I visited an integrator that equips isolation hotels. They need an indoor delivery robot with an open cargo box, to take meals up and rubbish down while staff stay out of the corridors. They want 50 a year. They map each site themselves and fit their own 12 V, 4 W radio (84 x 60 x 26 mm, aerials 100 mm long) to call its lifts.

The cargo is two of their lidded bins. Each is 334 x 475 mm over lid and latches, 262 x 402 mm at the foot, 451 mm high and 1.8 kg empty. Payload is 25 kg, 12.5 kg a bin, and either bin may be away. Guests lift them out, so the bins should stand at least 500 mm up, with no edge to clear above 950 mm.

Lift doors are 800 mm wide; keep 100 mm free each side. It must turn round in a car 1,100 mm wide. Sills have gaps to 30 mm and steps to 10 mm. Ramps reach 1:12, and it must hold there if power fails. Staff must be able to push a dead robot out of a lift.

It should reach 1 m/s or more and run nine hours a charge at 100 W average. Their dock gives 29.2 V, 8 A through two contacts 66 mm above the floor and 86 mm apart, and has an infrared beacon.

It must stop on touching a foot or shin, at 100 N or less up to 200 mm high, stay off stairs, and have an emergency stop to ISO 13850. Floors are tile and carpet; everything is wiped with disinfectant. Two people load it into a van: 65 kg at most without bins.

Aim for 7,000 euros a unit and 8,000 euros of tooling in all. We have the usual machine builder's shop for metal, plastics, welding and electronics, and outside suppliers for castings, mouldings, extrusions, gears, springs, rubber and finishes.

# The design

## What the loaded robot weighs on a ramp

My first estimate is 50 kg without bins. Adding up the pieces gives about 56 kg, so I size for that. With 3.6 kg of bins and 25 kg of payload it weighs 85 kg. A 1:12 ramp then pulls with 85 x 9.81 / 12 = 69 N, and a change of speed of 1 m/s² takes 85 N.

## Two bins, one door, one lift car

Side by side across the robot, the bins need about 720 mm of width. That leaves 40 mm each side of the door, so they stand one behind the other in a box of 720 x 510 mm. Stacking them would put one lid near 1.45 m and make guests move the upper bin first.

A steered front wheel with a fixed rear axle 160 mm behind the middle would swing the box's far corners through 1,150 mm, too much for the car. Two driven wheels on the box's centreline turn it about its middle. The corners, with their 4 mm cushions, then sweep 873 mm.

A rectangular base as long as the box would resist tipping better, but its corners would sweep people's feet. I choose a round drum of 500 mm, which hardly sweeps new floor as it turns. Its overhang costs stability, which stays open until the base is longer, as the check below shows. With the box straight on the drum the bins would stand at 467 mm, so a neck 100 mm high lifts them to 565 mm. The box's rim is then at 820 mm.

## Keeping the driven wheels on the floor

Four casters steady the tall body. If the drive wheels were fixed, front casters on a 10 mm step would raise the axle by 10 x 179 / 322 = 5.6 mm and leave them hanging. A swing arm 100 mm long would add or take 5 / 0.1 = 50 N of tyre load at rated torque. Each wheel therefore slides straight up and down on two 16 mm posts in long ball bushes.

Two coil springs press each wheel down. At 3.7 N/mm, squeezed from 60.5 to 41.5 mm, they give 140 N; wheel and carrier add about 33 N. At 5.6 mm of drop the tyre still has about 132 N. The travel is 10 mm up and 10.9 mm down, ended by rubber.

The casters take the rest through stiff rubber rings of 180 N/mm. They are bought 75 mm twin-wheel units. In a 30 mm gap such a wheel sinks 37.5 - √(37.5² - 15²) = 3.1 mm.

## Torque and brakes

Hub motors of 150 mm need no gearbox, belt or separate wheel bearing. Rated at 5 N m, two of them push with 2 x 5 / 0.075 = 133 N. The ramp with some 17 N of carpet drag asks 86 N, or 3.2 N m a wheel. At 153 rpm the robot does 1.2 m/s.

Each hub has a spring-applied 5 N m brake, so the pair holds 133 N against 69 N when power fails. With a friction of 0.4 the tyres carry 2 x 173 x 0.4 = 138 N on even ground. The fixed axle has two flats, clamped in a milled 6061 carrier that takes the torque.

## Frame: from caster to box

A 4.76 mm steel base plate carries two bent S355 brackets for the casters. Four 19 mm square tubes stand on these and hold an aluminium deck for the electronics and an aluminium top plate. The neck's four M8 screws pass through the top plate into the tubes' welded tabs, so the plate isn't bent by the box.

The neck is folded from 2.28 mm steel. Two 6061 rails on it carry a box welded from 2.28 mm 5052 sheet, which keeps weight down high up. With the whole payload at the very end of the rails, each sees 123 N x 205 mm = 25 N m, or at most 50 MPa at its screw holes. Sloping plates inside lead each bin's foot to its place.

Laser cutting leaves the edges of box, neck and base plate sharp for the hands that lift bins or robot, and paint thins there. They are therefore deburred and rounded to 0.5 mm before painting.

## A lower drum that feels a shin

A separate bumper ring would collect dirt and add parts, so the lower drum is the bumper. It stands on five rubber mounts, 30 N/mm together. After 1.7 mm, or about 51 N, one of nine switches opens. They lie in series in the safety relay's supply, so a broken lead stops the robot too. Printed skirts carry the drum's edge down to 16 mm all round, because a fixed edge there would miss any toe lower than 37 mm.

## Covers aimed at 8,000 euros of tooling

Injection moulds for half-drums this size would take far more than the tooling budget. I thermoform 3 mm ABS and shape both lower halves alike, so one form makes both and trimming makes them differ. The upper shells and tinted bands are flat sheet, cut and bent hot. Small blocks are printed, and most of the frame is laser-cut and folded without tools of its own. The ABS also lets the integrator's radio work inside the drum.

## Battery, sensors and stop circuit

A bought 25.6 V, 40 Ah pack holds 1,024 Wh; 90% of that at 100 W lasts 9.2 hours. It lies on the caster brackets, below the deck, and slides out at the rear. Two nickel-plated brass contacts and an infrared receiver suit the dock.

A laser scanner looks through a slot at the front. Ultrasonic sensors guard the base, depth cameras the front overhang, and drop sensors under the box's corners look for stairs. Three more sensors look up past the box's sides and rear before it turns or backs.

The emergency stop's two normally closed contacts feed a safety relay. It stops the drives at once and removes torque after 1 s. A held button in the rear wall frees the brakes from a standby battery, also when the main pack is flat.

## Leads

Motor leads leave through the hollow axles and rise in slack loops to the deck. All box leads go through one 24-pin plug in the top plate and a grommet in the neck. Under the box they are tied up behind its lower edge, so from the side only short ends show, at the cameras and sensors. From below they lie open, which makes wiping there harder. As everything is wiped, they need a smooth cover before release; it isn't in the model yet.

## Building it and getting back in

Caster frames, battery tray and posts go on the base plate. The wheel carriers slide onto the posts, then springs and bridges; the posts' screws are tightened last so that each pair stands parallel. Deck, top plate and neck follow, then the covers, the box and the battery.

Two screws free the battery hatch. For other work the black ring slides up the neck and the shells come off with the box in place, which also gives access to the radio. The skirts close the way to the lower shells' five screws from the side, so for these the robot stands on blocks.

## Check against the brief

- Bins: met; two stand at 565 mm, where at least 500 is asked, behind an 820 mm rim, where 950 is allowed. Payload: 25 kg brings the rails to 50 MPa of some 240 at yield, but with one bin away stability is missed, as told below.
- Door: met; 519 mm over the side sensors leaves 140 mm each side, against 100.
- Turning: met; 873 mm in a 1,100 mm car.
- Speed: met, 1.2 m/s against 1. Running time: not shown; 9.2 hours against nine rest on a new pack giving 90%. Its maker must say what it gives when aged, and below 900 Wh the pack must grow.
- Mass: met by calculation, about 56 kg against 65; the longer base must fit into the difference.
- Ramp: holding is met for a friction of 0.4: the brakes give 133 N and the tyres at least 2 x 124 x 0.4 = 99 N, with the wheels 6.6 mm down at the ramp's foot, against 69 N. A ramp still wet from wiping is to be tested. Driving down with only the front bin loaded is to be tested, because the slope alone uses 0.8 m/s² of an estimated 1.1 m/s² before the rear casters lift. Closing brakes take 133 / 70 = 1.9 m/s², so then they do lift.
- Sills: to be tested. With the casters in a 30 mm gap before a 10 mm step, about 1.5 mm is left under the front edge. Steps are taken forward with a run-up of 0.5 m/s, so the robot turns round in the car. The jolt may come close to tripping the bumper.
- Touch: estimated at 10 to 80 N over most of the drum, to be tested, also low on the skirts. From 1.2 m/s it is missed: the loaded robot runs on for 1.2² x 85 / (2 x 133) = 0.46 m, but the drum meets its hard stops after 2.5 mm, at 75 N, and the force then passes 100 N. The scanner must slow it near people and the bumper needs more soft travel; speed and travel have to be worked out together. Missed at the rear: the battery hatch and the panel under it are fixed and feel nothing themselves, and the narrow strip below them flexes before a switch opens. The flanks' top edges, above 200 mm, are dull as well. Normally closed safety edges, in series with the switches, must cover the rear without touching the dock, their soft travel matched to the reverse speed: from 0.3 m/s the robot runs on 0.3² x 85 / (2 x 133) = 0.029 m.
- Stairs, emergency stop, pushing by hand, dock and radio: provided for, to be tested.
- Disinfectant: missed until the leads under the box have their smooth cover; wiping is then to be tested.
- Unit and tooling cost: not costed; both must be priced against 7,000 and 8,000 euros before release. The shared form, folded sheet, bought hub motors and lack of injection moulds serve them.

Stability is missed, through the soft springs and the overhang. With empty bins, about 140 N pressed on the box's rear end after reversing starts to lift the front casters: (587 x 137 - 346 x 143) / 217. A stop in reverse with one bin loaded may lift a pair at about 0.9 m/s². So may a level push of some 30 N at the rim of the braked, empty robot, which a guest can easily give; both are to be tested. The casters must stand farther apart both ways, as worked out for a guest's push and for full braking with one bin, also down a ramp. Braking alone asks (1.9 - 0.9) x 70 x 380 / (690 - 346) = 77 mm more at each end, with the mass some 380 mm up, but the door lets a round drum grow by only (600 - 500) / 2 = 50 mm, so the base must become longer than wide; it then sweeps more floor as it turns and asks more travel of the wheels. The ball bushes' ring grooves are only 0.5 mm deep. They hold: even a spring's whole 3.7 x 29 = 107 N at full rise gives 107 / (π x 27.5 x 0.5) = 2.5 MPa there.

The model that follows doesn't yet have the longer base with its wider caster stance, the slowing near people, the softer bumper or the safety edges. All of them protect people, so we can't release it for building until they are in. The cover for the leads under the box must be in by then too.

design.py (build123d, millimetres) builds the pieces and their assembly, and ends with product, the parts list, where each made piece names the folder of its shop programs. Its other words: bodies: what moves as one, the first standing still; joins: how the copies of a body hold; joints: a tree, each at 0 in the pose drawn; stops: copies that meet at the end of a range; rolls: how it runs on the floor; springs: their two ends; cables: drawn only; order: each copy with the way it comes from, and how far; show: about six seconds of the product at work; along: threaded on before the wire is fixed; carries: the load of its use; yearly: how many are made in a year; spec: the ratings, loads, sizes and flows of such a product; drives: what moves each axis; tools: tool points with their payload. Part 1 of 4:

FILE: design.py
"""Hotel delivery robot: a round two-wheel base, a fixed neck and an open cargo box. The front is -x, its left side -y."""

import math

from build123d import *


# Sheet and plate, as stocked
PLATE_T = 4.76  # base plate and top plate
BRIDGE_T, LUG_T = 7.94, 6.35  # each as thick as the thread tapped in it is wide
BRACKET_T, BRACKET_BEND = 3.42, 6.5  # caster brackets, and the inside radius that their S355 is bent to
DECK_T = 3.04  # deck and scanner bracket
BOX_T = 2.28  # box and camera brackets
NECK_T = 2.28  # neck
THIN_T = 1.52  # battery tray, button covers and bin guides
CLEAR = {3: 3.4, 4: 4.5, 5: 5.5, 6: 6.6, 8: 9}  # clearance holes, ISO 273 medium
CLINCH = {3: (4.2, 6.3, 1.5), 4: (5.4, 7.9, 2), 5: (6.4, 8.7, 2), 6: (8.7, 11, 4)}  # self-clinching nuts: hole, body, height
LEAD_IN = 0.5

# Drum
DRUM_R = 250
SHELL_T = 3
INNER_R = DRUM_R - SHELL_T
SHELL_Z = 37
BAND_Z0, BAND_Z1 = 276, 298  # the dark band between the shells
RING_Z0, RING_Z1 = 412, 452  # the glossy ring
RING_EDGE = 6
RING_DRAFT = 3
LOWER_SEAM, UPPER_SEAM, RING_SEAM = 1, 5, 1.5
UPPER_TOP = RING_Z0 - RING_SEAM
DIP_Z, DIP_R, DIP_SLOPE = 230, 340, 16  # the band dips at the front: lowest point, its radius, slope of the flanks
BLISTER_AT, BLISTER_ANGLE = 184, 34
BLISTER_Z, BLISTER_R0, BLISTER_R1 = 100, 76, 71  # cones round the casters
BLISTER_CROWN, BLISTER_BLEND = 30, 6
SEAM_SCREW_Z, SEAM_SCREW_ANGLE = 260, 4.5
SEAM_HOLE = 5.5  # M4, with room for the shells' tolerances
STRIP_W, STRIP_T = 20, 2  # dark strip behind the upper seams
BAND_T, BAND_LAP, BAND_GAP = 2, 8, 1.5  # bonded in the lower shell, and free under the upper one
APRON_ANGLE = 56  # half of the band's deep part
SCAN_Z, SLOT_H, SLOT_ANGLE = 267, 12, 36  # scanner slot
LIGHT_Z, LIGHT_PITCH, LIGHT_COUNT, LIGHT_D = 289, 10, 18, 7  # points in each half of the band
LIGHT_HOLE = LIGHT_D + 0.5
TAPE_W, TAPE_T = 10, 1
SONAR_D = 16
FRONT_SONAR, REAR_SONAR = (14, 248), (30, 205)  # angle from the middle, height
SONAR_L, SONAR_PLUG = 20, (9, 7)  # each lead unplugs at its sensor
DOCK_EYE_Z = 234  # the dock's infrared receiver, in the middle of the rear shell
BLOCK_ANGLE, BLOCK_R, BLOCK_W, BLOCK_T = 58, 213, 20, 4  # printed blocks, bonded in the lower shells
BLOCK_H, BLOCK_STEP = 50, 11  # a block clears the skirts
HANGER_ANGLE, HANGER_R, HANGER_TOE = 56, 221, -8  # printed hangers, bonded in the upper shells
HANGER_PAD, HANGER_BACK, HANGER_JAW, HANGER_PLAY = (374, 408), 21, 7, 0.3  # a hanger's fork slides onto the top plate
BLOCK_PIPS, HANGER_PIPS, PIP_D, PIP_H, PIP_PLAY = (50, 70), (380, 400), 4, 0.8, 0.1  # pips in drilled dimples place them while the adhesive sets
FLOAT_HOLE, FLOAT_WASHER = 7, (12, 1)  # M4 screws with captive washers: ring and upper shells float 1.5 until they are tight
SEAM_BLOCK_W, SEAM_BLOCK_H, SEAM_BLOCK_Y = 56, 14, 234  # joins the lower shells to each other only
INSERT_D, INSERT_L, INSERT_HOLE = 5, 6, 9  # M4 heat-set insert, drawn at its hole's size without the knurl
SKIRT_Z0, SKIRT_TOP, SKIRT_T = 16, SHELL_Z - 0.15, 2.5  # dark lower edge all round, a bond line below the shell
SKIRT_ANGLE, SKIRT_GAP = 28, 0.4  # a skirt under a blister; an end or side skirt is shorter than its place by the gap
END_SKIRT, SIDE_SKIRT = 2 * BLISTER_ANGLE - SKIRT_ANGLE - SKIRT_GAP, 90 - BLISTER_ANGLE - SKIRT_ANGLE / 2 - SKIRT_GAP  # degrees
SIDE_SKIRT_AT = 90 - (SIDE_SKIRT + SKIRT_GAP) / 2
SKIRT_TAB_ANGLE, SKIRT_TAB_Z = 3, (27, 57)  # two tabs are bonded inside the shell, beside the caster's swing

# Bumper: the lower drum stands on five rubber mounts, 30 N/mm in all. A push of about 50 N moves it 1.7 and opens a switch; at 2.5 a block's cup meets its mount's foot and spacer.
MOUNT_D, MOUNT_H, MOUNT_PLATE, MOUNT_STUD, MOUNT_THREAD = 15, 15, 1.5, 10, 4
MOUNT_SPACER = 4  # under each mount, so that the stop reaches well up into the cup
MOUNT_TOP = MOUNT_SPACER + MOUNT_H
BUMPER_FLOAT, CUP_WALL, CUP_GAP = 2.5, 3, 1
CUP_R = MOUNT_D / 2 + BUMPER_FLOAT + CUP_WALL
SNAP, SNAP_HOLES, SNAP_OFFSET = (15.9, 27.8, 10.3), (10.3, 22.2), 6.3  # V3 snap-action switch: case, holes, plunger from the middle
SNAP_PROUD, SNAP_TRAVEL, SNAP_GAP = 2.8, 2.2, 0.5  # it opens after 1.2 of its travel
FLANK_ANGLE = 70  # from x: a second switch at each side block feels a push on the flank
RIB_Z, RIB_W, RIB_T, RIB_ANGLE = 253, 20, 6, 150  # carries a push over the rear window to the blocks
BUMPER_LANE, BUMPER_CROSS, BUMPER_RISER, BUMPER_TIE_Y = 124, -28, 15, 60  # the switches' leads, tied to the base plate
NOSE_TIE, SNAP_TIE, SNAP_LOOP_Z = (-158, 31), (75, 142), 54

# Wheels and suspension
WHEEL_D, WHEEL_W, WHEEL_Y = 150, 46, 190
AXLE_Z = WHEEL_D / 2
AXLE_D, AXLE_FLATS, AXLE_BORE = 15, 12, 8  # hub motor's axle
RIM_D, MAGNET_D, STATOR_D, STACK = 126, 119, 108, 18  # inside the hub motor
HUB_BEARING, HUB_BEARING_Z = (15, 32, 9), (-21, 10)  # 6002-2RS
BRAKE_R, BRAKE_Z, BRAKE_GAP = (22, 32.5), (-5, 9.5, 13.5, 16.3), 0.2  # its spring-applied brake, released
BRAKE_LINING_R = (42, 50)  # 310 N at a friction of 0.35 give 5 N m
# Each wheel slides straight up and down on two posts, so driving and braking neither load nor lift its tyre.
# Two soft coil springs press each wheel down through its whole travel, so it keeps its grip at sills and as its tyre wears. The casters bear the rest of the weight and the payload.
POST_X, POST_Y, POST_D, POST_L, POST_THREAD = 52, 147, 16, 135, 16
CARRIER_L, CARRIER_W, CARRIER_H, CARRIER_BORE = 140, 34.925, 49.6, 28.02  # seats 28 H7
BALL_BUSH_D, BALL_BUSH_L, GROOVE_D, GROOVE_W, GROOVE_SPAN = 28, 70, 27, 1.6, 53  # LM16LUU
CIRCLIP_T, CIRCLIP_W, CIRCLIP_LUG, CIRCLIP_GAP = 1.5, 3.2, (4, 4.7), 4.2  # DIN 471, 28 x 1.5, in the grooves that the bush is sold with
CLAMP_L, CLAMP_W, CLAMP_T, CLAMP_X, CLAMP_GAP, CLAMP_THREAD = 60, 25.4, 11.112, 21, 0.3, 17
SEAT_W = AXLE_D + 0.1
RIDE_D, RIDE_H, RIDE_STUD, BUMP = 30, 30, 23, 10  # stands clear of the carrier and ends its rise; its stud is turned to set the gap, and locked
SPRING_OD, SPRING_WIRE, SPRING_COILS, SPRING_FREE = 34.2, 2.8, 5.5, 60.5  # 3.7 N/mm, 70 N as fitted; the ball bush's end centres it
BUFFER_D, BUFFER_H, BUFFER_STUD = 20, 20, 10  # under the clamp, ends the droop
BRIDGE_W, BRIDGE_END_W = 38, 22  # seats the springs' upper ends

# Casters: twin wheels 75 with a short trail, as far out as the blisters let them swing. Each stem is screwed into a plunger, under a rubber ring of 180 N/mm.
CASTER_R = 194
CASTER_X, CASTER_Y = CASTER_R * math.cos(math.radians(BLISTER_ANGLE)), CASTER_R * math.sin(math.radians(BLISTER_ANGLE))
CASTER_D, CASTER_W, CASTER_WHEEL_W, CASTER_H, CASTER_TRAIL = 75, 50, 18.5, 88, 18
CASTER_FLATS, CASTER_SEAT, CASTER_RACE_D, CASTER_RACE, CASTER_PIN, CASTER_STEM = 36, 3, 43, 6, 10, (12, 15)
SWING_R = 63.5  # room for a caster's swing
PLUNGER_D, PLUNGER_L, PLUNGER_THREADS = 19.97, 72, (18, 14)  # 20 f7; depths of its M12 and M6
SLEEVE_W, SLEEVE_H, SLEEVE_HOLES, SLEEVE_THREAD, SHELF_HOLE = 44.45, 50.8, 34, 11, 35  # the plunger's guide
BUSH_D, BUSH_OD, BUSH_L = 20, 23, 15  # wrapped composite bush, seat H7
CASTER_RING, CASTER_SQUEEZE, CASTER_BUMP = (32, 21, 12), 0.3, 2
END_WASHER = (30, 6.4, 1.5)  # ends the plunger's droop

# Frame
BASE_R, BASE_TOP = 238, 27
WHEEL_NOTCH, WHEEL_NOTCH_Y, WHEEL_NOTCH_R = 150, 163, 6  # open outward: the wheel slides out of its clamp
KEY_HOLE = 12  # under the clamp screws
WEB_X, FOOT_X, FOOT_Y, SHELF_X, SHELF_Y, SHELF_NOSE = 74.7, 46, 115, 190, 160, 140  # caster bracket
FOOT_SCREW_X, FOOT_SCREW_PITCH = 58, 75
WEB_WAY_Z = 70  # leads pass the webs midway between the casters
UPRIGHT_X, UPRIGHT_Y, TUBE, TUBE_WALL, TUBE_R = 96, 120, 19.05, 2.7, 3
TAB_L, TAB_W, TAB_T, TAB_HOLE, TAB_VENT = 70, 25, 7.94, 24, 10
LUG_L, LUG_W, LUG_HOLE = 27, 19, POST_Y - UPRIGHT_Y
DECK_Z, DECK_R, DECK_FRONT = 246, 238, -162
TOP_R = 235  # the top plate is a closed roof over the electrics
BASE_Z = BASE_TOP - PLATE_T
BRIDGE_Z = BASE_TOP + POST_L
AXLE_END = POST_Y - CARRIER_W / 2
CARRIER_FOOT = CLAMP_GAP - AXLE_FLATS / 2
CARRIER_TOP = AXLE_Z + CARRIER_FOOT + CARRIER_H
BALL_BUSH_Z = CARRIER_TOP - CARRIER_H / 2
CIRCLIP_Z = GROOVE_SPAN / 2 - GROOVE_W
SPRING_Z = BALL_BUSH_Z + CIRCLIP_Z + CIRCLIP_T
SPRING_L = BRIDGE_Z - SPRING_Z
CLAMP_Z = AXLE_Z - AXLE_FLATS / 2 - CLAMP_T
DROOP = BASE_TOP + BUFFER_H - CLAMP_Z
SHELF_Z = CASTER_H + CASTER_RING[2] - CASTER_SQUEEZE
SHELF_UNDER = SHELF_Z - BRACKET_T
CASTER_DROOP = SHELF_Z + SLEEVE_H - CASTER_H - PLUNGER_L
DECK_TOP = DECK_Z + DECK_T
TOP_TOP = RING_Z1 - SHELL_T - BLOCK_T
TOP_Z = TOP_TOP - PLATE_T
TUBE_L = TOP_Z - SHELF_Z - 2 * TAB_T

# Battery, its hatch and the rear panel
BATTERY, BATTERY_X = (280, 162, 106), 34  # lies on the caster brackets, balances the robot over its axle and slides out at the rear
BATTERY_PORT_Y, BATTERY_PORT_Z, BATTERY_PORT_L, BATTERY_HANDLE = 42, 198, 12, (28, 100, 10, 130)  # handle: reach, width, bar, height
TRAY_REAR, TRAY_Y, TRAY_LIP, TRAY_RETURN, TRAY_FIX = 120, 83.5, 28, 13, (96, 40)
EAR_X, EAR_Y, EAR_Z = 186, 105, (12, 98)  # the tray's ears take the hatch's screws
PAD, PAD_Y = (220, 25, 4), 62  # felt runners
BATTERY_Z = SHELF_Z + THIN_T + PAD[2]
TRAY_FRONT = BATTERY_X - BATTERY[0] / 2 - THIN_T
TRAY_H = 2 * THIN_T + PAD[2] + BATTERY[2] + 1
PANEL_X, PANEL_T, PANEL_W, PANEL_Z0, PANEL_Z1, PANEL_RIB = 243, 6, 122, 51, 101, 4
PANEL_FOOT, PANEL_FOOT_W, PANEL_FOOT_H, PANEL_RIDGE = (192, 229), 70, 11, 220
PANEL_FIX_X, PANEL_FIX_Y = (201, 221), 22
WINDOW_GAP, WINDOW_R = 1.5, 5  # round the panel and the hatch
WINDOW_SIDE = WINDOW_GAP + BUMPER_FLOAT
HATCH_R = DRUM_R - WINDOW_SIDE  # sunk, so that the bumper is met first
HATCH_W, HATCH_Z0, HATCH_Z1 = 208, PANEL_Z1 + WINDOW_GAP, 218
HATCH_FIX_Y, HATCH_FIX_Z, HATCH_POST, HATCH_GRIP, HATCH_RIB_X = 95, 160, 16, 34, 216
NOSE_Y, NOSE_D, BUMPER, BUMPER_SQUEEZE = 60, 14, (10, 8.4, 3), 0.4  # rubber bumpers on the hatch press the pack against the tray's lip
NOSE_X = BATTERY_X + BATTERY[0] / 2 + BUMPER[2] - BUMPER_SQUEEZE
CONTACT_Y, CONTACT_Z, CONTACT_FLATS, CONTACT_T, CONTACT_L = 43, 66, 19.05, 4, 20  # a spanner holds the head against the nuts
CONTACT_THREAD, CONTACT_RELIEF, CONTACT_FACE, CONTACT_TIP = 6, (4.6, 3), 18, 0.8
THIN_NUT, TERMINAL_T = 3, 0.8  # the terminal lies between two nuts, so no plastic bears its pressure
SWITCH_Z, SWITCH_BODY, SWITCH_WELL, SWITCH_WALL, SWITCH_SUNK = 76, 36, 43, 3, 16  # the knob stays inside the drum's outline
SWITCH_X = PANEL_X - SWITCH_SUNK - PANEL_T
BUTTON_D, BUTTON_HOLE, BUTTON_PANEL = 22, 22.3, 2  # IEC 60947-5-1 panel hole; the panel that the nuts are drawn for
KEY_W, KEY_REACH, KEY_PLAY = 3.2, 24.1, 0.2  # its key recess, IEC 60947-5-1

# On the deck
SCANNER_X, SCANNER_Z, SCANNER, SCANNER_HOLES = -202, 220, 50, 40
SCANNER_WEB, SCANNER_FIX, SCANNER_BRACKET_W = -170, (-148, 20), 54
COMPUTER_AT, COMPUTER, COMPUTER_HOLES = (-70, 0), (104, 140, 42), (70, 152)
DRIVER_AT, DRIVER, DRIVER_HOLES = (150, 0), (88, 150, 31), (60, 162)
RADIO_AT, RADIO, RADIO_HOLES = (0, 172), (84, 60, 26), 96
STANDBY_AT, STANDBY, STANDBY_HOLES = (-104, 164), (64, 48, 44), 76  # the brake release's own battery
DIN_X, DIN_Y, DIN_L, DIN_HOLES = -19, -168, 154, 142
DIN_W, DIN_H = 35, 7.5  # EN 60715 top-hat rail
RELEASE_X, PRECHARGE_X, PRECHARGE = -75.5, -57.5, (17.5, 64, 62)  # release relay and precharge module, in cases of one size
RELAY_X, RELAY = -37, (22.5, 99, 90)
CONTACTOR_X, CONTACTOR = -7, (36, 84, 66)
FUSE_X, LOGIC_FUSE_X, FUSE = 20.5, 38.5, (17.5, 80, 62)
SHOULDER = 20  # terminals of rail units lie this far under their tops
BOARD, BOARD_HOLES, BOARD_CORNER = (70, 100, 1.6), (60, 90), 3
POWER_AT, CONTROL_AT = (42, -53), (42, 53)
STANDOFF_D, STANDOFF_L = 4.2, 12  # self-clinching, M3
BOARD_Z = DECK_Z + STANDOFF_L
POWER_PLUGS = {"supply": (0, -43), "relay": (-28, -28), "computer": (-28, -10), "scanner": (-28, 8), "radio": (-28, 26), "controller": (0, 43)}
CONTROL_PLUGS = {"supply": (0, -43), "computer": (-29, -35), "relay": (-29, -20), "front left sonar": (-29, -3), "front right sonar": (-29, 12), "front light": (-29, 24),
                 "drop": (0, 44), "driver": (29, -34), "battery": (29, -23), "rear left sonar": (29, -9), "rear right sonar": (29, 6), "rear light": (29, 18), "dock": (29, 29)}
PLUG_H = 7  # JST headers
DECK_BUSH = (19.1, 15.9, 21.5, 9)  # nylon snap bush: hole, bore, head, length
DECK_WAYS = {"left motor": (140, -150), "right motor": (140, 150), "power": (82, -172), "minus": (210, -36), "data": (210, 0),
             "left sonar": (160, -110), "right sonar": (160, 110), "bumper": (-6, -114)}

# Neck
NECK_L, NECK_W, NECK_X, NECK_TOP = 320, 310, 20, 550
NECK_FLANGE, NECK_BOLTS = 25, 240
RING_WINDOW = (NECK_L + 4, NECK_W + 4, 3)  # the ring slides up the neck and frees the shells
COLLAR_W, COLLAR_H, COLLAR_SQUEEZE = 8, 10, 2  # foam on the ring seals that gap
SPACER_D, SPACER_T, SPACER_BORE, SPIGOT_D, SPIGOT_L = 22, 5, 8.5, 12, 3
NECK_Z = TOP_TOP + SPACER_T
NECK_GROMMET = (40, 32, 48, 2.2, 2)  # hole, bore, flange, its thickness, groove
DOWEL_D, DOWEL_L, DOWEL_HOLE = 6, 16, 5.97  # ISO 2338, pressed into a reamed hole
SOCKET_D, SOCKET_FLAT, PLUG_L = 20, 9, 42  # the flat keeps the socket from turning
RAIL_L, RAIL_W, RAIL_T, RAIL_Y = 690, 25.4, 12.7, 141
RAIL_NECK_X, RAIL_BOX_X = (NECK_X - 120, NECK_X + 120), (-250, 250)
TIE_OFF, TIE_PAD, WIDE_TIE, THICK_TIE, THIN_TIE = 8.7, 19, 10, 7.2, 4.2  # cable ties on adhesive mounts: cable's distance, pad, bundles
MAIN_RISER, MAIN_TIE_Y, RISER_TIE_Z = 40, -48, (132, 196)  # the main switch's leads, tied under the tray and up its left wall
MOTOR_TIE_Z, MOTOR_LEAD_Y = 182, UPRIGHT_Y - TUBE / 2 - TIE_OFF
FRONT_TIES, REAR_TIES, CAMERA_LEAD_Y = (-125, -290), (165, 290), 90  # under the box
SIDE_TIES, DROP_LEAD_Y = (-190, 190), 70

# Box
BOX_L, BOX_W, BOX_H, BOX_R, RIM_W = 720, 510, 270, 22, 14
BOX_Z = NECK_TOP
BOX_SEAM_Y = 200  # welded and dressed
RELIEF_LAND, RELIEF_W = 3, 2.5  # rim and floor flanges end beside the corners; the reliefs are welded shut and dressed
FLANGE_END = RELIEF_LAND + RELIEF_W
FLOOR_Z = BOX_Z + RAIL_T
FLOOR_TOP = FLOOR_Z + BOX_T
STOP_Y, STOP_Z, STOP_HEAD, STOP_RISE, STOP_DISC, STOP_DISC_T = 35, 687, 30, 39, 60, 0.8
STOP_TRAVEL, STOP_DEEP, RESET_TRAVEL, RESET_DEEP = 5, 47, 3, 37
RELEASE_Y, RELEASE_Z = 15, 595  # brake release in the rear wall; in the front wall the plate covers this hole
COVER_X, COVER_W, COVER_KNEE, COVER_H, COVER_FOOT = 308, 76, 142, 248, 20  # the lid slopes up under the rim and leads a bin to its place
COVER_WAY_X = 334  # cable hole and screws
FLOOR_BUSH = (12.7, 9.5, 14.7, 6)
GUIDE_Y, GUIDE_W, GUIDE_TAB = 203, 90, 30  # sloping plates centre the bins sideways
GUIDE_RISE = BOX_Z + BOX_H - BOX_T - FLOOR_TOP
GUIDE_LEAN = math.degrees(math.atan2(BOX_W / 2 - RIM_W - GUIDE_Y, GUIDE_RISE))
DROP_AT, DROP, DROP_FIX, DROP_LEAN, DROP_THREAD = (330, 228), (30, 30, 12.5), 8, 20, 7  # a drop sensor under each corner of the box looks down and outward
WATCH, WATCH_FIX, WATCH_THREAD, WATCH_PORT = (40, 20, 14), 13, 7, 10  # guard sensors under both sides and the rear of the box
WATCH_AT, WATCH_LEAN, WATCH_REAR_Y = (-2.5, -12), 45, 35  # window, from the wall's lower edge: it sees from 12 to 77 degrees above level, past box and bins
WATCH_FOOT, WATCH_FOOT_FIX = 17, -56
FRONT_PLATE = (370, 66, 0.91)
GUARD_LEG, GUARD_H, GUARD_T = 65, 50, 4
CAMERA_Y, CAMERA_W, CAMERA_AT = 150, 70, (-290, 495)
CAMERA_SIDE = [(-58, 46), (-28, 6), (-20, -24), (6, -33), (38, -20), (38, 46)]  # about CAMERA_AT
CAMERA_SCREWS, CAMERA_LIGHT, CAMERA_LIGHT_D = [(-12, 16), (22, 0)], (29, 24), 6
CHEEK = [(-55, 38), (8, -14), (72, -28), (90, 4), (42, 38)]  # the grey oval arm, about CAMERA_AT
CAMERA_FIX_X = (-332, -275)
BIN_X, BIN_H, BIN_BOTTOM, BIN_TOP, BIN_R, BIN_T = 168, 440, (262, 402), (300, 440), 34, 2
BIN_RIM, BIN_RIM_H, BIN_BELT_Z, BIN_FOOT = (329, 468), 18, 235, 5
LID_H = 11

UP = (Align.CENTER, Align.CENTER, Align.MIN)
DOWN = (Align.CENTER, Align.CENTER, Align.MAX)
SIDES = (-1, 1)


def four(x, y, at=(0, 0)):
    """The corners of a rectangle: front left, front right, rear left, rear right."""
    return [(at[0] + i * x, at[1] + j * y) for i in SIDES for j in SIDES]


def pattern(at, pitch):
    return four(pitch[0] / 2, pitch[1] / 2, at)


def polar(r, angle):
    return r * math.cos(math.radians(angle)), r * math.sin(math.radians(angle))


def radial(angle, r, z):
    """A plane that faces out of the drum."""
    return Plane((*polar(r, angle), z), x_dir=(*polar(1, angle + 90), 0), z_dir=(*polar(1, angle), 0))


def behind_cup(x, y, angle):
    """The place of a bumper switch, with its plunger at that angle to x."""
    way = Vector([math.copysign(v, side) for v, side in zip(polar(1, angle), (x, y))])
    return Plane(Vector(x, y, BASE_TOP + SNAP[2] / 2) - way * (CUP_R + SNAP_GAP), x_dir=way, z_dir=(0, 0, x if y < -1 else -x))


CASTERS = four(CASTER_X, CASTER_Y)
BLISTERS = four(*polar(BLISTER_AT, BLISTER_ANGLE))
SLEEVE_SCREWS = [p for at in CASTERS for p in pattern(at, (SLEEVE_HOLES, SLEEVE_HOLES))]
CARRIERS = [(0, j * POST_Y) for j in SIDES]
POSTS = four(POST_X, POST_Y)
UPRIGHTS = four(UPRIGHT_X, UPRIGHT_Y)
UPRIGHT_FEET = [(x, y + j * TAB_HOLE) for x, y in UPRIGHTS for j in SIDES]
FOOT_SCREWS = [(i * FOOT_SCREW_X, j * FOOT_SCREW_PITCH) for i in SIDES for j in (-1, 0, 1)]
HANGER_ANGLES = [end + k * HANGER_ANGLE for end in (180, 0) for k in (-1, 0, 1)]
BLOCK_ANGLES = [end + k * BLOCK_ANGLE for end in (180, 0) for k in (-1, 0, 1) if end or k]  # the rear panel stands in the sixth place
BLOCK_SCREWS, RING_SCREWS = [polar(BLOCK_R, a) for a in BLOCK_ANGLES], [polar(HANGER_R, a) for a in HANGER_ANGLES]
FRONT_DIMPLES, REAR_DIMPLES = ([(k * BLOCK_ANGLE, z) for k in ks for z in BLOCK_PIPS] for ks in ((-1, 0, 1), SIDES))
UPPER_DIMPLES = [(k * HANGER_ANGLE, z) for k in (-1, 0, 1) for z in HANGER_PIPS]
SIDE_BLOCKS = [k for k, angle in enumerate(BLOCK_ANGLES) if angle % 180]
# A switch lies behind each block's cup with its plunger along x, and a flank switch behind each side block's cup
SNAPS = [behind_cup(*at, 0) for at in BLOCK_SCREWS] + [behind_cup(*BLOCK_SCREWS[k], FLANK_ANGLE) for k in SIDE_BLOCKS]
FLANK_SNAPS = dict(zip(SIDE_BLOCKS, SNAPS[len(BLOCK_SCREWS):]))
SNAP_MIDDLE = (-SNAP_PROUD - SNAP[0] / 2, -SNAP_OFFSET)
SNAP_FIX = [(SNAP_MIDDLE[0] + k * SNAP_HOLES[0] / 2, SNAP_MIDDLE[1] - k * SNAP_HOLES[1] / 2) for k in SIDES]
SNAP_SCREWS = [tuple(snap.from_local_coords(p))[:2] for snap in SNAPS for p in SNAP_FIX]
SEAM_ANGLES = [side * 90 + k * SEAM_SCREW_ANGLE for side in SIDES for k in SIDES]
LIGHT_ANGLES = [(k - (LIGHT_COUNT - 1) / 2) * LIGHT_PITCH for k in range(LIGHT_COUNT)]
DECK_SCREWS = four(UPRIGHT_X, UPRIGHT_Y - LUG_HOLE)
TOP_SCREWS = four(UPRIGHT_X - TAB_HOLE, UPRIGHT_Y)
NECK_SCREWS = pattern((0, 0), (NECK_BOLTS, NECK_BOLTS))
DOWELS = [(0, j * NECK_BOLTS / 2) for j in SIDES]
PANEL_SCREWS = [(x, j * PANEL_FIX_Y) for x in PANEL_FIX_X for j in SIDES]
TRAY_SCREWS = four(*TRAY_FIX)
CLAMP_SCREWS = four(CLAMP_X, POST_Y)
SCANNER_FEET = [(SCANNER_FIX[0], j * SCANNER_FIX[1]) for j in SIDES]
SCANNER_SCREWS = [(SCANNER_X, j * SCANNER_HOLES / 2) for j in SIDES]
UNIT_SCREWS = (pattern(COMPUTER_AT, COMPUTER_HOLES) + pattern(DRIVER_AT, DRIVER_HOLES)
               + [(x + i * pitch / 2, y) for (x, y), pitch in ((RADIO_AT, RADIO_HOLES), (STANDBY_AT, STANDBY_HOLES)) for i in SIDES])
DIN_SCREWS = [(DIN_X + i * DIN_HOLES / 2, DIN_Y) for i in SIDES]
DECK_NUTS = UNIT_SCREWS + DIN_SCREWS + SCANNER_FEET
STANDOFFS = pattern(POWER_AT, BOARD_HOLES) + pattern(CONTROL_AT, BOARD_HOLES)
RAIL_NECK_SCREWS = [(x, j * RAIL_Y) for x in RAIL_NECK_X for j in SIDES]
RAIL_BOX_SCREWS = [(x, j * RAIL_Y) for x in RAIL_BOX_X for j in SIDES]
COVER_WAYS = [(i * COVER_WAY_X, -i * STOP_Y) for i in SIDES]
COVER_SCREWS = [(x, y + j * (COVER_W / 2 + COVER_FOOT - 8)) for x, y in COVER_WAYS for j in SIDES]
CORNERS, CORNER_TURNS = four(BOX_L / 2 - BOX_R, BOX_W / 2 - BOX_R), (180, 90, -90, 0)
DROP_SCREWS = [(i * (DROP_AT[0] + k * DROP_FIX), j * (DROP_AT[1] - k * DROP_FIX)) for i, j in four(1, 1) for k in SIDES]
WATCHES = [Pos(x, y, BOX_Z) * Rot(0, 0, a) for x, y, a in ((0, -BOX_W / 2, 180), (0, BOX_W / 2, 0), (BOX_L / 2, WATCH_REAR_Y, -90))]  # on a wall's lower edge, with +y outward
WATCH_WINDOW = Pos(0, *WATCH_AT) * Rot(-WATCH_LEAN, 0, 0)
WATCH_FEET = [(i * WATCH_FIX, WATCH_FOOT_FIX) for i in SIDES]
WATCH_SCREWS = [tuple((watch * Pos(*p)).position)[:2] for watch in WATCHES for p in WATCH_FEET]


def holes(places, d):
    """Round holes in the sketch in hand."""
    with Locations(*places):
        Circle(d / 2, mode=Mode.SUBTRACT)


def bores(places, d, z=0, depth=2000):
    """Upright holes in the part in hand, centred on the height z."""
    with Locations(*[(x, y, z) for x, y in places]):
        Cylinder(d / 2, depth, mode=Mode.SUBTRACT)


def keyed_hole():
    """The panel hole of a 22 mm button, with its key recess toward +y."""
    with BuildSketch() as hole:
        Circle(BUTTON_HOLE / 2)
        Rectangle(KEY_W, KEY_REACH - BUTTON_HOLE / 2, align=(Align.CENTER, Align.MIN))
    return hole.sketch


def key_lug(z0, z1):
    """The lug for that recess, on the part in hand."""
    with Locations((0, BUTTON_D / 2 - 1, z0)):
        Box(KEY_W - KEY_PLAY, KEY_REACH - (BUTTON_HOLE + BUTTON_D) / 2 + 1 - KEY_PLAY, z1 - z0, align=(Align.CENTER, Align.MIN, Align.MIN))


def bent_strip(points, t, r):
    """The section of a sheet t thick whose middle follows points, with bends of inside radius r."""
    line = [Vector(p) for p in points]
    ways = [(b - a).normalized() for a, b in zip(line, line[1:])]
    normals = [Vector(-w.Y, w.X) for w in ways]
    mitres = [normals[0], *[(a + b) / (1 + a.dot(b)) for a, b in zip(normals, normals[1:])], normals[-1]]
    left, right = ([p + m * side * t / 2 for p, m in zip(line, mitres)] for side in (1, -1))
    with BuildSketch() as section:
        Polygon(*left, *right[::-1], align=None)
        for k in range(1, len(line) - 1):
            inside, outside = (left, right) if ways[k - 1].cross(ways[k]).Z > 0 else (right, left)
            fillet(section.vertices().sort_by_distance(inside[k])[0], r)
            fillet(section.vertices().sort_by_distance(outside[k])[0], r + t)
    return section.sketch


def turned(profile, degrees=360, edge=0):
    """A body about z from its (r, z) outline, centred on +x if it is a sector."""
    with BuildPart() as body:
        with BuildSketch(Plane((0, 0, 0), x_dir=(*polar(1, -degrees / 2), 0), z_dir=(*polar(1, -degrees / 2 - 90), 0))) as section:
            Polygon(*profile, align=None)
            if edge:
                fillet(section.vertices().group_by(Axis.X)[-1], edge)
        revolve(axis=Axis.Z, revolution_arc=degrees)
    return body.part


def hoop(r0, r1, z0, z1, degrees=360):
    return turned([(r0, z0), (r1, z0), (r1, z1), (r0, z1)], degrees)


# ---------------------------------------------------------------- frame


def make_base_plate():
    with BuildPart() as plate:
        with BuildSketch() as outline:
            Circle(BASE_R)
            holes(CASTERS, 2 * SWING_R)
            with Locations(*[(0, j * (WHEEL_NOTCH_Y + WHEEL_W)) for j in SIDES]):
                RectangleRounded(WHEEL_NOTCH, 2 * WHEEL_W, WHEEL_NOTCH_R, mode=Mode.SUBTRACT)
            fillet([v for v in outline.vertices() if abs(Vector(v).length - BASE_R) < 0.01 and abs(v.Y) > 1], 3)
            holes(FOOT_SCREWS, CLEAR[6])
            holes(CLAMP_SCREWS, KEY_HOLE)
            holes(POSTS, CLEAR[8])
            holes(CARRIERS, 6)
            holes(SNAP_SCREWS, 3)
            holes(BLOCK_SCREWS, CLEAR[4])
            holes(PANEL_SCREWS, CLEAR[4])
        extrude(amount=PLATE_T)
    return plate.part


def make_caster_bracket():
    t, shelf = BRACKET_T, SHELF_UNDER - BASE_TOP
    taper = (shelf - (SHELF_Y - FOOT_Y)) / 2
    with BuildPart() as bracket:
        with BuildSketch(Plane.XZ):
            add(bent_strip([(FOOT_X, t / 2), (WEB_X + t / 2, t / 2), (WEB_X + t / 2, shelf + t / 2), (SHELF_X, shelf + t / 2)], t, BRACKET_BEND))
        extrude(amount=SHELF_Y, both=True)
        with BuildSketch(Plane.YZ):  # the web narrows to its foot
            half = [(FOOT_Y, 0), (FOOT_Y, taper), (SHELF_Y, shelf - taper), (SHELF_Y, shelf + t)]
            Polygon(*half, *[(-y, z) for y, z in half[::-1]], align=None)
        extrude(amount=SHELF_X, mode=Mode.INTERSECT)
        with BuildSketch() as plan:
            half = [(0, SHELF_Y), (CASTER_X, SHELF_Y), (SHELF_X, SHELF_NOSE)]
            Polygon(*[(x, -y) for x, y in half], *half[::-1], align=None)
            fillet(plan.vertices().filter_by(lambda v: v.X > 1), 10)
        extrude(amount=shelf + t, mode=Mode.INTERSECT)
        bores(FOOT_SCREWS[3:], CLEAR[6])
        bores(UPRIGHT_FEET[4:], CLEAR[8])
        bores(SLEEVE_SCREWS[8:] + TRAY_SCREWS[2:], CLEAR[5])
        bores(CASTERS[2:], SHELF_HOLE)
        with Locations(Location((WEB_X, 0, WEB_WAY_Z - BASE_TOP), (0, 90, 0))):
            Cylinder(DECK_BUSH[0] / 2, 4 * t, mode=Mode.SUBTRACT)
    return bracket.part


def make_upright():
    with BuildPart() as tube:
        with BuildSketch():
            RectangleRounded(TUBE, TUBE, TUBE_R)
            RectangleRounded(TUBE - 2 * TUBE_WALL, TUBE - 2 * TUBE_WALL, TUBE_R - TUBE_WALL, mode=Mode.SUBTRACT)
        extrude(amount=TUBE_L)
    return tube.part


def make_upright_tab():
    with BuildPart() as tab:
        with BuildSketch():
            RectangleRounded(TAB_L, TAB_W, 5)
            holes([(-TAB_HOLE, 0), (TAB_HOLE, 0)], 8)
            holes([(0, 0)], TAB_VENT)
        extrude(amount=TAB_T)
    return tab.part


def make_upright_lug():
    with BuildPart() as lug:
        with BuildSketch() as outline:
            Rectangle(LUG_L, LUG_W, align=(Align.MIN, Align.CENTER))
            fillet(outline.vertices().group_by(Axis.X)[-1], 5)
            holes([(LUG_HOLE - TUBE / 2, 0)], 6)
        extrude(amount=LUG_T)
    return lug.part


def make_deck():
    with BuildPart() as deck:
        with BuildSketch() as outline:
            Circle(DECK_R)
            with Locations((DECK_FRONT, 0)):
                Rectangle(DECK_R, 2 * DECK_R, align=(Align.MAX, Align.CENTER), mode=Mode.SUBTRACT)
            fillet(outline.vertices().group_by(Axis.X)[0], 10)
            with Locations(*UPRIGHTS):  # the uprights' top tabs pass through
                RectangleRounded(TAB_L + 2, TAB_W + 2, 5, mode=Mode.SUBTRACT)
            holes(DECK_SCREWS, CLEAR[6])
            holes(DECK_NUTS, CLINCH[4][0])
            holes(STANDOFFS, STANDOFF_D)
            holes(DECK_WAYS.values(), DECK_BUSH[0])
        extrude(amount=DECK_T)
    return deck.part


def make_top_plate():
    with BuildPart() as plate:
        with BuildSketch():
            Circle(TOP_R)
            holes([(0, 0)], SOCKET_D + 0.4)
            with Locations((SOCKET_FLAT + 0.2, 0)):
                Rectangle(SOCKET_D, SOCKET_D, align=(Align.MIN, Align.CENTER))
            holes(TOP_SCREWS, CLEAR[8])
            holes(NECK_SCREWS, SPIGOT_D + 0.3)
            holes(DOWELS, DOWEL_HOLE)
            holes(RING_SCREWS, FLOAT_HOLE)
        extrude(amount=PLATE_T)
    return plate.part


def make_battery_tray():
    """A sleeve round the pack, with a lip at the front; the rear is open."""
    t, y, front = THIN_T, TRAY_Y - THIN_T / 2, TRAY_FRONT + 3 * THIN_T
    with BuildPart() as tray:
        with BuildSketch(Plane.YZ.offset(front)):  # floor, walls and the returns over the pack
            half = [(y, t / 2), (y, TRAY_H - t / 2), (TRAY_Y - TRAY_RETURN, TRAY_H - t / 2)]
            add(bent_strip([(-a, b) for a, b in half[::-1]] + half, t, t))
        extrude(amount=TRAY_REAR - front, dir=(1, 0, 0))
        with BuildSketch(Plane.XZ):  # lip
            add(bent_strip([(0, t / 2), (TRAY_FRONT + t / 2, t / 2), (TRAY_FRONT + t / 2, TRAY_LIP)], t, t))
        extrude(amount=TRAY_Y - 3 * t, both=True)
        with BuildSketch(Plane.XY.offset(EAR_Z[0])):  # ears
            for j in SIDES:
                add(bent_strip([(0, j * y), (EAR_X - t / 2, j * y), (EAR_X - t / 2, j * EAR_Y)], t, t))
        extrude(amount=EAR_Z[1] - EAR_Z[0], dir=(0, 0, 1))
        bores(TRAY_SCREWS, CLEAR[5])
        with Locations(*[Location((EAR_X, j * HATCH_FIX_Y, HATCH_FIX_Z - SHELF_Z), (0, 90, 0)) for j in SIDES]):
            Cylinder(CLINCH[5][0] / 2, 4 * t, mode=Mode.SUBTRACT)
    return tray.part


def make_battery_pad():
    with BuildPart() as pad:
        with BuildSketch():
            RectangleRounded(*PAD[:2], 6)
        extrude(amount=PAD[2])
    return pad.part


def make_scanner_bracket():
    t, low = DECK_T, SCANNER_Z - DECK_TOP
    with BuildPart() as bracket:
        with BuildSketch(Plane.XZ):
            add(bent_strip([(SCANNER_FIX[0] + 10, t / 2), (SCANNER_WEB, t / 2), (SCANNER_WEB, low - t / 2), (SCANNER_X - SCANNER / 2 - 2, low - t / 2)], t, 4))
        extrude(amount=SCANNER_BRACKET_W / 2, both=True)
        bores(SCANNER_FEET + SCANNER_SCREWS, CLEAR[4])
    return bracket.part


def make_rear_panel():
    """Stands on the base plate, under the battery's way out."""
    back, low, high = PANEL_X - PANEL_T, PANEL_Z0 - BASE_TOP, PANEL_Z1 - BASE_TOP
    toe, heel = PANEL_FOOT
    with BuildPart() as panel:
        with BuildSketch(Plane.XZ):
            Polygon((toe, 0), (heel, 0), (heel, PANEL_FOOT_H), (back, low), (back, high), (PANEL_RIDGE, high), (toe, PANEL_FOOT_H), align=None)
        extrude(amount=PANEL_FOOT_W / 2, both=True)
        with Locations((back, 0, PANEL_FOOT_H)):  # leaves a foot and two ribs
            Box(PANEL_X, PANEL_FOOT_W - 2 * PANEL_RIB, high, align=(Align.MAX, Align.CENTER, Align.MIN), mode=Mode.SUBTRACT)
        with BuildSketch(Plane.YZ.offset(back)):  # wall
            with Locations((0, (low + high) / 2)):
                RectangleRounded(PANEL_W, high - low, WINDOW_R - WINDOW_GAP)
            holes([(j * CONTACT_Y, CONTACT_Z - BASE_TOP) for j in SIDES], CLEAR[6])
        extrude(amount=PANEL_T)
        face = Plane((PANEL_X, 0, SWITCH_Z - BASE_TOP), x_dir=(0, 1, 0), z_dir=(1, 0, 0))
        with Locations(face):  # well for the main switch
            Cylinder(SWITCH_WELL / 2 + SWITCH_WALL, SWITCH_SUNK + PANEL_T, align=DOWN)
            Cylinder(SWITCH_WELL / 2, SWITCH_SUNK, align=DOWN, mode=Mode.SUBTRACT)
        with BuildSketch(face):
            add(keyed_hole())
        extrude(amount=-SWITCH_SUNK - PANEL_T, mode=Mode.SUBTRACT)
        bores(PANEL_SCREWS, INSERT_D, depth=2 * INSERT_HOLE)
    return panel.part


def make_charging_contact():
    with BuildPart() as contact:
        with BuildSketch():
            RegularPolygon(CONTACT_FLATS / 2, 6, major_radius=False)
        extrude(amount=CONTACT_T)
        Cone(CONTACT_FACE / 2 + CONTACT_T, CONTACT_FACE / 2, CONTACT_T, align=UP, mode=Mode.INTERSECT)
        Cylinder(CONTACT_THREAD / 2, CONTACT_L, align=DOWN)
        chamfer(contact.edges().sort_by(Axis.Z)[0], CONTACT_TIP)
        add(hoop(CONTACT_RELIEF[0] / 2, CONTACT_THREAD / 2, -CONTACT_RELIEF[1], 0), mode=Mode.SUBTRACT)
    return contact.part


# ---------------------------------------------------------------- suspension


def make_wheel_carrier():
    """About the wheel's axle."""
    clamp_screws = [(i * CLAMP_X, 0) for i in SIDES]
    with BuildPart() as carrier:
        with BuildSketch(Plane.XY.offset(CARRIER_FOOT)):
            Rectangle(CARRIER_L, CARRIER_W)
            holes([(i * POST_X, 0) for i in SIDES], CARRIER_BORE)
        extrude(amount=CARRIER_H)
        chamfer(carrier.edges().filter_by(GeomType.CIRCLE).group_by(Axis.Z)[0], LEAD_IN)
        Box(SEAT_W, CARRIER_W, AXLE_FLATS, mode=Mode.SUBTRACT)
        chamfer(carrier.edges().filter_by(Axis.Y).filter_by(lambda e: abs(e.center().X) < SEAT_W and e.center().Z < 0), LEAD_IN)
        bores(clamp_screws, 6, CARRIER_FOOT, 2 * CLAMP_THREAD)  # M6, drilled 5
        bores(clamp_screws, 5, CARRIER_FOOT, 2 * (CLAMP_THREAD + 3))
    return carrier.part


def make_axle_clamp():
    with BuildPart() as clamp:
        Box(CLAMP_L, CLAMP_W, CLAMP_T, align=UP)
        bores([(-CLAMP_X, 0), (CLAMP_X, 0)], CLEAR[6])
        chamfer(clamp.edges().filter_by(GeomType.CIRCLE).group_by(Axis.Z)[0], LEAD_IN)
    return clamp.part


def make_suspension_spring():
    with BuildPart() as spring:
        Cylinder(SPRING_OD / 2, SPRING_L, align=UP)
        Cylinder(SPRING_OD / 2 - SPRING_WIRE, SPRING_L, align=UP, mode=Mode.SUBTRACT)
    return spring.part

def make_suspension_bridge():
    with BuildPart() as bridge:
        with BuildSketch():
            SlotCenterToCenter(2 * UPRIGHT_X, BRIDGE_END_W)
            RectangleRounded(CARRIER_L, BRIDGE_W, 5)
            holes([(i * UPRIGHT_X, 0) for i in SIDES], CLEAR[6])
            holes([(i * POST_X, 0) for i in SIDES], CLEAR[8])
            holes([(0, 0)], 8)
        extrude(amount=BRIDGE_T)
    return bridge.part


def make_caster_guide():
    """Stands on the shelf; a bush is pressed into each end."""
    screws = pattern((0, 0), (SLEEVE_HOLES, SLEEVE_HOLES))
    with BuildPart() as guide:
        with BuildSketch():
            Rectangle(SLEEVE_W, SLEEVE_W)
            holes([(0, 0)], BUSH_OD)
        extrude(amount=SLEEVE_H)
        chamfer(guide.edges().filter_by(GeomType.CIRCLE), LEAD_IN)
        bores(screws, 5, depth=2 * SLEEVE_THREAD)  # M5, drilled 4.2
        bores(screws, 4.2, depth=2 * (SLEEVE_THREAD + 3))
    return guide.part


def make_caster_buffer():
    """Drawn free, so it reaches into the guide by as much as it is squeezed."""
    with BuildPart() as ring:
        with BuildSketch():
            Circle(CASTER_RING[0] / 2)
            holes([(0, 0)], CASTER_RING[1])
        extrude(amount=CASTER_RING[2])
    return ring.part


# ---------------------------------------------------------------- covers of the drum


def drum(inset, z0, z1):
    """The drum with the blisters of its +x half, inset from the outer skin."""
    lean = (BLISTER_R0 - BLISTER_R1) / (BLISTER_Z - SHELL_Z)
    crown = math.radians(BLISTER_CROWN)
    top = BLISTER_Z - inset * (1 - math.sin(crown)) / math.cos(crown)
    with BuildPart() as body:
        with Locations((0, 0, z0)):
            Cylinder(DRUM_R - inset, z1 - z0, rotation=(0, 0, 180), align=UP)
        for x, y in BLISTERS[2:]:
            with BuildSketch(Plane((x, y, 0), x_dir=(-1, 0, 0), z_dir=(0, 1, 0))) as blister:
                peak = top + 20 * math.tan(crown)
                Polygon((0, z0), (BLISTER_R0 - inset + (SHELL_Z - z0) * lean, z0), (BLISTER_R1 - inset, top), (BLISTER_R1 - inset - 20, peak), (0, peak), align=None)
                fillet(blister.vertices().sort_by(Axis.X)[-2], BLISTER_BLEND - inset)
            revolve(axis=Axis((x, y, 0), (0, 0, 1)))
        fillet([e for e in body.edges() if e.geom_type not in (GeomType.LINE, GeomType.CIRCLE)], BLISTER_BLEND + inset)
    return body.part


def dimples(places):
    """Blind drilled holes inside the shell in hand, at (angle, height)."""
    with Locations(*[radial(a, INNER_R + PIP_H, z) for a, z in places]):
        Cylinder(PIP_D / 2, 2 * PIP_H, align=DOWN, mode=Mode.SUBTRACT)
        Cone(PIP_D / 2, 0, 0.3 * PIP_D, align=UP, mode=Mode.SUBTRACT)


def lower_shell():
    """Half of the lower drum, on the +x side, with its two seam screw holes."""
    with BuildPart() as shell:
        add(drum(0, SHELL_Z, BAND_Z0))
        add(drum(SHELL_T, SHELL_Z - 5, BAND_Z0 + 5), mode=Mode.SUBTRACT)
        split(bisect_by=Plane.YZ.offset(LOWER_SEAM / 2))
        with Locations(*[radial(side * (90 - SEAM_SCREW_ANGLE), DRUM_R, SEAM_SCREW_Z) for side in SIDES]):
            Cylinder(SEAM_HOLE / 2, 4 * SHELL_T, mode=Mode.SUBTRACT)
    return shell.part


def dip_outline():
    """What the front shell gives up to the scanner's surround, in (y, z)."""
    slope = math.radians(DIP_SLOPE)
    apex = DIP_Z - DIP_R * (1 / math.cos(slope) - 1)
    with BuildSketch() as dip:
        Polygon((0, apex), *[(j * (DRUM_R + 10), apex + (DRUM_R + 10) * math.tan(slope)) for j in (1, -1)], align=None)
        fillet(dip.vertices().sort_by(Axis.Y)[0], DIP_R)
    return dip.sketch


def make_front_shell():
    with BuildPart() as shell:
        add(lower_shell())
        with BuildSketch(Plane.YZ):
            add(dip_outline())
        extrude(amount=2 * DRUM_R, mode=Mode.SUBTRACT)
        dimples(FRONT_DIMPLES)
    return shell.part


def window_outline():
    """What the rear shell gives up to the rear panel and, above it, the battery hatch, in (y, z)."""
    with BuildSketch() as window:
        for wide, z0, z1 in ((PANEL_W, PANEL_Z0, PANEL_Z1), (HATCH_W, HATCH_Z0, HATCH_Z1)):
            with Locations((0, (z0 + z1) / 2)):
                Rectangle(wide + 2 * WINDOW_SIDE, z1 - z0 + 2 * WINDOW_GAP)
        fillet(window.vertices(), WINDOW_R)
    return window.sketch


def make_rear_shell():
    with BuildPart() as shell:
        add(lower_shell())
        with BuildSketch(Plane.YZ):
            add(window_outline())
        extrude(amount=2 * DRUM_R, mode=Mode.SUBTRACT)
        with Locations(*[radial(j * REAR_SONAR[0], DRUM_R, REAR_SONAR[1]) for j in SIDES], radial(0, DRUM_R, DOCK_EYE_Z)):
            Cylinder(SONAR_D / 2, 4 * SHELL_T, mode=Mode.SUBTRACT)
        dimples(REAR_DIMPLES)
    return shell.part


def make_battery_hatch():
    """Curved like the drum. Two posts are screwed to the tray's ears, and two noses hold the pack."""
    posts, noses = ([(j * y, HATCH_FIX_Z) for j in SIDES] for y in (HATCH_FIX_Y, NOSE_Y))
    with BuildPart() as hatch:
        for places, d, x in ((posts, HATCH_POST, EAR_X), (noses, NOSE_D, NOSE_X)):
            with BuildSketch(Plane.YZ.offset(x)):
                with Locations(*places):
                    Circle(d / 2)
            extrude(amount=DRUM_R - x)
        with Locations((HATCH_RIB_X, 0, HATCH_FIX_Z)):
            Box(DRUM_R, 2 * HATCH_FIX_Y, BLOCK_T, align=(Align.MIN, Align.CENTER, Align.CENTER))
        Cylinder(HATCH_R - SHELL_T / 2, 2 * HATCH_Z1, rotation=(0, 0, 180), mode=Mode.INTERSECT)
        add(hoop(HATCH_R - SHELL_T, HATCH_R, PANEL_Z0, BAND_Z0, 90))
        with BuildSketch(Plane.YZ):
            with Locations((0, (HATCH_Z0 + HATCH_Z1) / 2)):
                RectangleRounded(HATCH_W, HATCH_Z1 - HATCH_Z0, WINDOW_R - WINDOW_GAP)
            holes(posts, CLEAR[5] + 0.5)
        extrude(amount=2 * DRUM_R, mode=Mode.INTERSECT)
        with BuildSketch(Plane.YZ.offset(EAR_X + HATCH_GRIP)):  # the screws' heads are sunk
            with Locations(*posts):
                Circle(5)
        extrude(amount=HATCH_GRIP, mode=Mode.SUBTRACT)
    return hatch.part


def make_shell_rib():
    with BuildPart() as rib:
        add(hoop(INNER_R - RIB_W, INNER_R, 0, RIB_T, RIB_ANGLE))
    return rib.part


def blister_outline(inset):
    """The drum's lower edge with one blister, on +x."""
    with BuildSketch() as outline:
        Circle(DRUM_R - inset)
        with Locations((BLISTER_AT, 0)):
            Circle(BLISTER_R0 - inset)
        fillet(outline.vertices().filter_by(lambda v: abs(v.Y) > 1), BLISTER_BLEND + inset)
    return outline.sketch


def skirt_tab():
    (low, high), seat = SKIRT_TAB_Z, INNER_R - 0.02
    return turned([(INNER_R - SHELL_T, low), (INNER_R + 1, low), (INNER_R + 1, SKIRT_TOP), (seat, SKIRT_TOP), (seat, high), (INNER_R - SHELL_T, high)], SKIRT_TAB_ANGLE)


def make_caster_skirt():
    """Hangs under a blister, which lies on +x."""
    tab = skirt_tab()
    with BuildPart() as skirt:
        with BuildSketch(Plane.XY.offset(SKIRT_Z0)):
            add(blister_outline(SHELL_T - SKIRT_T))
            add(blister_outline(SHELL_T), mode=Mode.SUBTRACT)
            Polygon((0, 0), *[polar(2 * DRUM_R, j * SKIRT_ANGLE / 2) for j in SIDES], align=None, mode=Mode.INTERSECT)
        extrude(amount=SKIRT_TOP - SKIRT_Z0, dir=(0, 0, 1))
        with Locations(*[Rot(0, 0, j * (SKIRT_ANGLE - SKIRT_TAB_ANGLE) / 2) for j in SIDES]):
            add(tab)
    return skirt.part


def plain_skirt(degrees):
    """Hangs under the drum beside the blisters, centred on +x."""
    tab = skirt_tab()
    with BuildPart() as skirt:
        add(hoop(INNER_R, INNER_R + SKIRT_T, SKIRT_Z0, SKIRT_TOP, degrees))
        with Locations(*[Rot(0, 0, j * (degrees - SKIRT_TAB_ANGLE) / 2) for j in SIDES]):
            add(tab)
    return skirt.part


def make_end_skirt():
    return plain_skirt(END_SKIRT)


def make_side_skirt():
    return plain_skirt(SIDE_SKIRT)


def make_upper_shell():
    with BuildPart() as shell:
        add(hoop(INNER_R, DRUM_R, BAND_Z1, UPPER_TOP))
        split(bisect_by=Plane.YZ.offset(UPPER_SEAM / 2))
        dimples(UPPER_DIMPLES)
    return shell.part


STRIP_ANGLE = math.degrees(STRIP_W / INNER_R)
STRIP_Z0, STRIP_Z1 = BAND_Z1, UPPER_TOP
BAND_ANGLE = 180 - math.degrees(LOWER_SEAM / INNER_R)


def make_seam_strip():
    with BuildPart() as strip:
        add(hoop(INNER_R - STRIP_T, INNER_R, STRIP_Z0, STRIP_Z1, STRIP_ANGLE))
    return strip.part


def make_rear_band():
    with BuildPart() as band:
        add(hoop(INNER_R - BAND_T, INNER_R, BAND_Z0 - BAND_LAP, BAND_Z1 - BAND_GAP, BAND_ANGLE))
        with Locations(*[radial(a, INNER_R, LIGHT_Z) for a in LIGHT_ANGLES]):
            Cylinder(LIGHT_HOLE / 2, 4 * BAND_T, mode=Mode.SUBTRACT)
    return band.part


def make_front_band():
    with BuildPart() as band:
        add(make_rear_band())
        add(hoop(INNER_R - BAND_T, INNER_R, DIP_Z - BAND_LAP, BAND_Z0 - BAND_LAP, 2 * APRON_ANGLE))
        add(hoop(INNER_R - 2 * BAND_T, DRUM_R, SCAN_Z - SLOT_H / 2, SCAN_Z + SLOT_H / 2, 2 * SLOT_ANGLE), mode=Mode.SUBTRACT)
        with Locations(*[radial(j * FRONT_SONAR[0], INNER_R, FRONT_SONAR[1]) for j in SIDES]):
            Cylinder(SONAR_D / 2, 4 * BAND_T, mode=Mode.SUBTRACT)
    return band.part


def pad_and_pips(r, heights):
    """Shapes the pad of the block in hand, which stands at the radius r, to the shell, and sets its pips."""
    with Locations((-r, 0, 0)):
        Cylinder(INNER_R - 0.02, 2 * RING_Z1, rotation=(0, 0, 180), mode=Mode.INTERSECT)
    with Locations(*[radial(0, INNER_R - r + PIP_H - PIP_PLAY, z) for z in heights]):
        Cylinder(PIP_D / 2 - PIP_PLAY, 2 * PIP_H, align=DOWN)
        Cone(PIP_D / 2 - PIP_PLAY, PIP_D / 4, 0.5, align=UP)


def make_shell_block():
    """About its rubber mount, on the base plate. The cup round the mount works the switch and ends the bumper's travel."""
    wall, top, roof = INNER_R - BLOCK_R, BLOCK_STEP + BLOCK_T, MOUNT_TOP + MOUNT_STUD + CUP_WALL
    back = wall - BLOCK_T
    with BuildPart() as block:
        with BuildSketch(Plane.XZ):
            Polygon((0, BLOCK_STEP), (wall, BLOCK_STEP), (wall, BLOCK_H), (back, BLOCK_H), (back, top), (0, top), align=None)
        extrude(amount=BLOCK_W / 2, both=True)
        with BuildSketch(Plane.XZ):  # rib
            Polygon((0, top), (back, top), (back, BLOCK_H), (0, roof), align=None)
        extrude(amount=BLOCK_T / 2, both=True)
        with Locations((0, 0, CUP_GAP)):
            Cylinder(CUP_R, roof - CUP_GAP, align=UP)
        pad_and_pips(BLOCK_R, [z - BASE_TOP for z in BLOCK_PIPS])
        bores([(0, 0)], MOUNT_D + 2 * BUMPER_FLOAT, depth=2 * MOUNT_TOP)
        bores([(0, 0)], INSERT_D, MOUNT_TOP, 2 * (MOUNT_STUD + 1))
    return block.part


def make_mount_spacer():
    with BuildPart() as spacer:
        Cylinder(MOUNT_D / 2, MOUNT_SPACER, align=UP)
        bores([(0, 0)], CLEAR[4])
    return spacer.part


def make_shell_hanger():
    """About its screw, under the top plate. The shell hangs by the upper jaw before the ring and its screws go on."""
    low, high = (z - TOP_Z for z in HANGER_PAD)
    wall, throat, under, top = INNER_R - HANGER_R, TOP_R - HANGER_R + 1.5, -HANGER_PLAY - HANGER_JAW, PLATE_T + BLOCK_T
    with BuildPart() as hanger:
        with BuildSketch(Plane.XZ) as side:
            Polygon((HANGER_TOE, under), (throat, under), (throat, high), (wall - BLOCK_T, low), (wall, low), (wall, high), (HANGER_BACK, high), (HANGER_BACK, top),
                    (HANGER_TOE, top), (HANGER_TOE, PLATE_T), (throat, PLATE_T), (throat, -HANGER_PLAY), (HANGER_TOE, -HANGER_PLAY), align=None)
            chamfer(side.vertices().group_by(Axis.X)[0].sort_by(Axis.Y)[1:3], 1.5)
        extrude(amount=BLOCK_W / 2, both=True)
        pad_and_pips(HANGER_R, [z - TOP_Z for z in HANGER_PIPS])
        bores([(0, 0)], CLEAR[4])
        bores([(0, 0)], INSERT_D, under, 2 * INSERT_L)
    return hanger.part


def make_seam_block():
    """z = 0 is the height of its screws."""
    with BuildPart() as block:
        with Locations((SEAM_BLOCK_Y, 0, 0)):
            Box(DRUM_R, SEAM_BLOCK_W, SEAM_BLOCK_H, align=(Align.MIN, Align.CENTER, Align.CENTER))
        Cylinder(INNER_R, SEAM_BLOCK_H, rotation=(0, 0, 180), mode=Mode.INTERSECT)
        fillet(block.edges().filter_by(Axis.Z).group_by(Axis.X)[0], 3)
        with Locations(*[radial(j * SEAM_SCREW_ANGLE, INNER_R, 0) for j in SIDES]):
            Cylinder(INSERT_D / 2, 2 * INSERT_HOLE, mode=Mode.SUBTRACT)
    return block.part


def ring_body(inset, z0):
    """The black ring as a solid, inset from its outer skin; z = 0 is its lower edge."""
    high, lean = RING_Z1 - RING_Z0 - inset, math.tan(math.radians(RING_DRAFT))
    with BuildPart() as body:
        with Locations((0, 0, z0)):
            Cone(DRUM_R - inset - z0 * lean, DRUM_R - inset - high * lean, high - z0, align=UP)
        fillet(body.edges().sort_by(Axis.Z)[-1], RING_EDGE - inset)
    return body.part


def make_top_ring():
    with BuildPart() as ring:
        add(ring_body(0, 0))
        add(ring_body(SHELL_T, -1), mode=Mode.SUBTRACT)
        with BuildSketch():
            with Locations((NECK_X, 0)):
                RectangleRounded(*RING_WINDOW)
        extrude(amount=RING_Z1, mode=Mode.SUBTRACT)
        bores(RING_SCREWS, FLOAT_HOLE)
    return ring.part


# ---------------------------------------------------------------- neck and box


def make_neck_spacer():
    with BuildPart() as spacer:
        Cylinder(SPACER_D / 2, SPACER_T, align=UP)
        Cylinder(SPIGOT_D / 2, SPIGOT_L, align=DOWN)
        chamfer(spacer.edges().sort_by(Axis.Z)[0], LEAD_IN)
        bores([(0, 0)], SPACER_BORE)
    return spacer.part
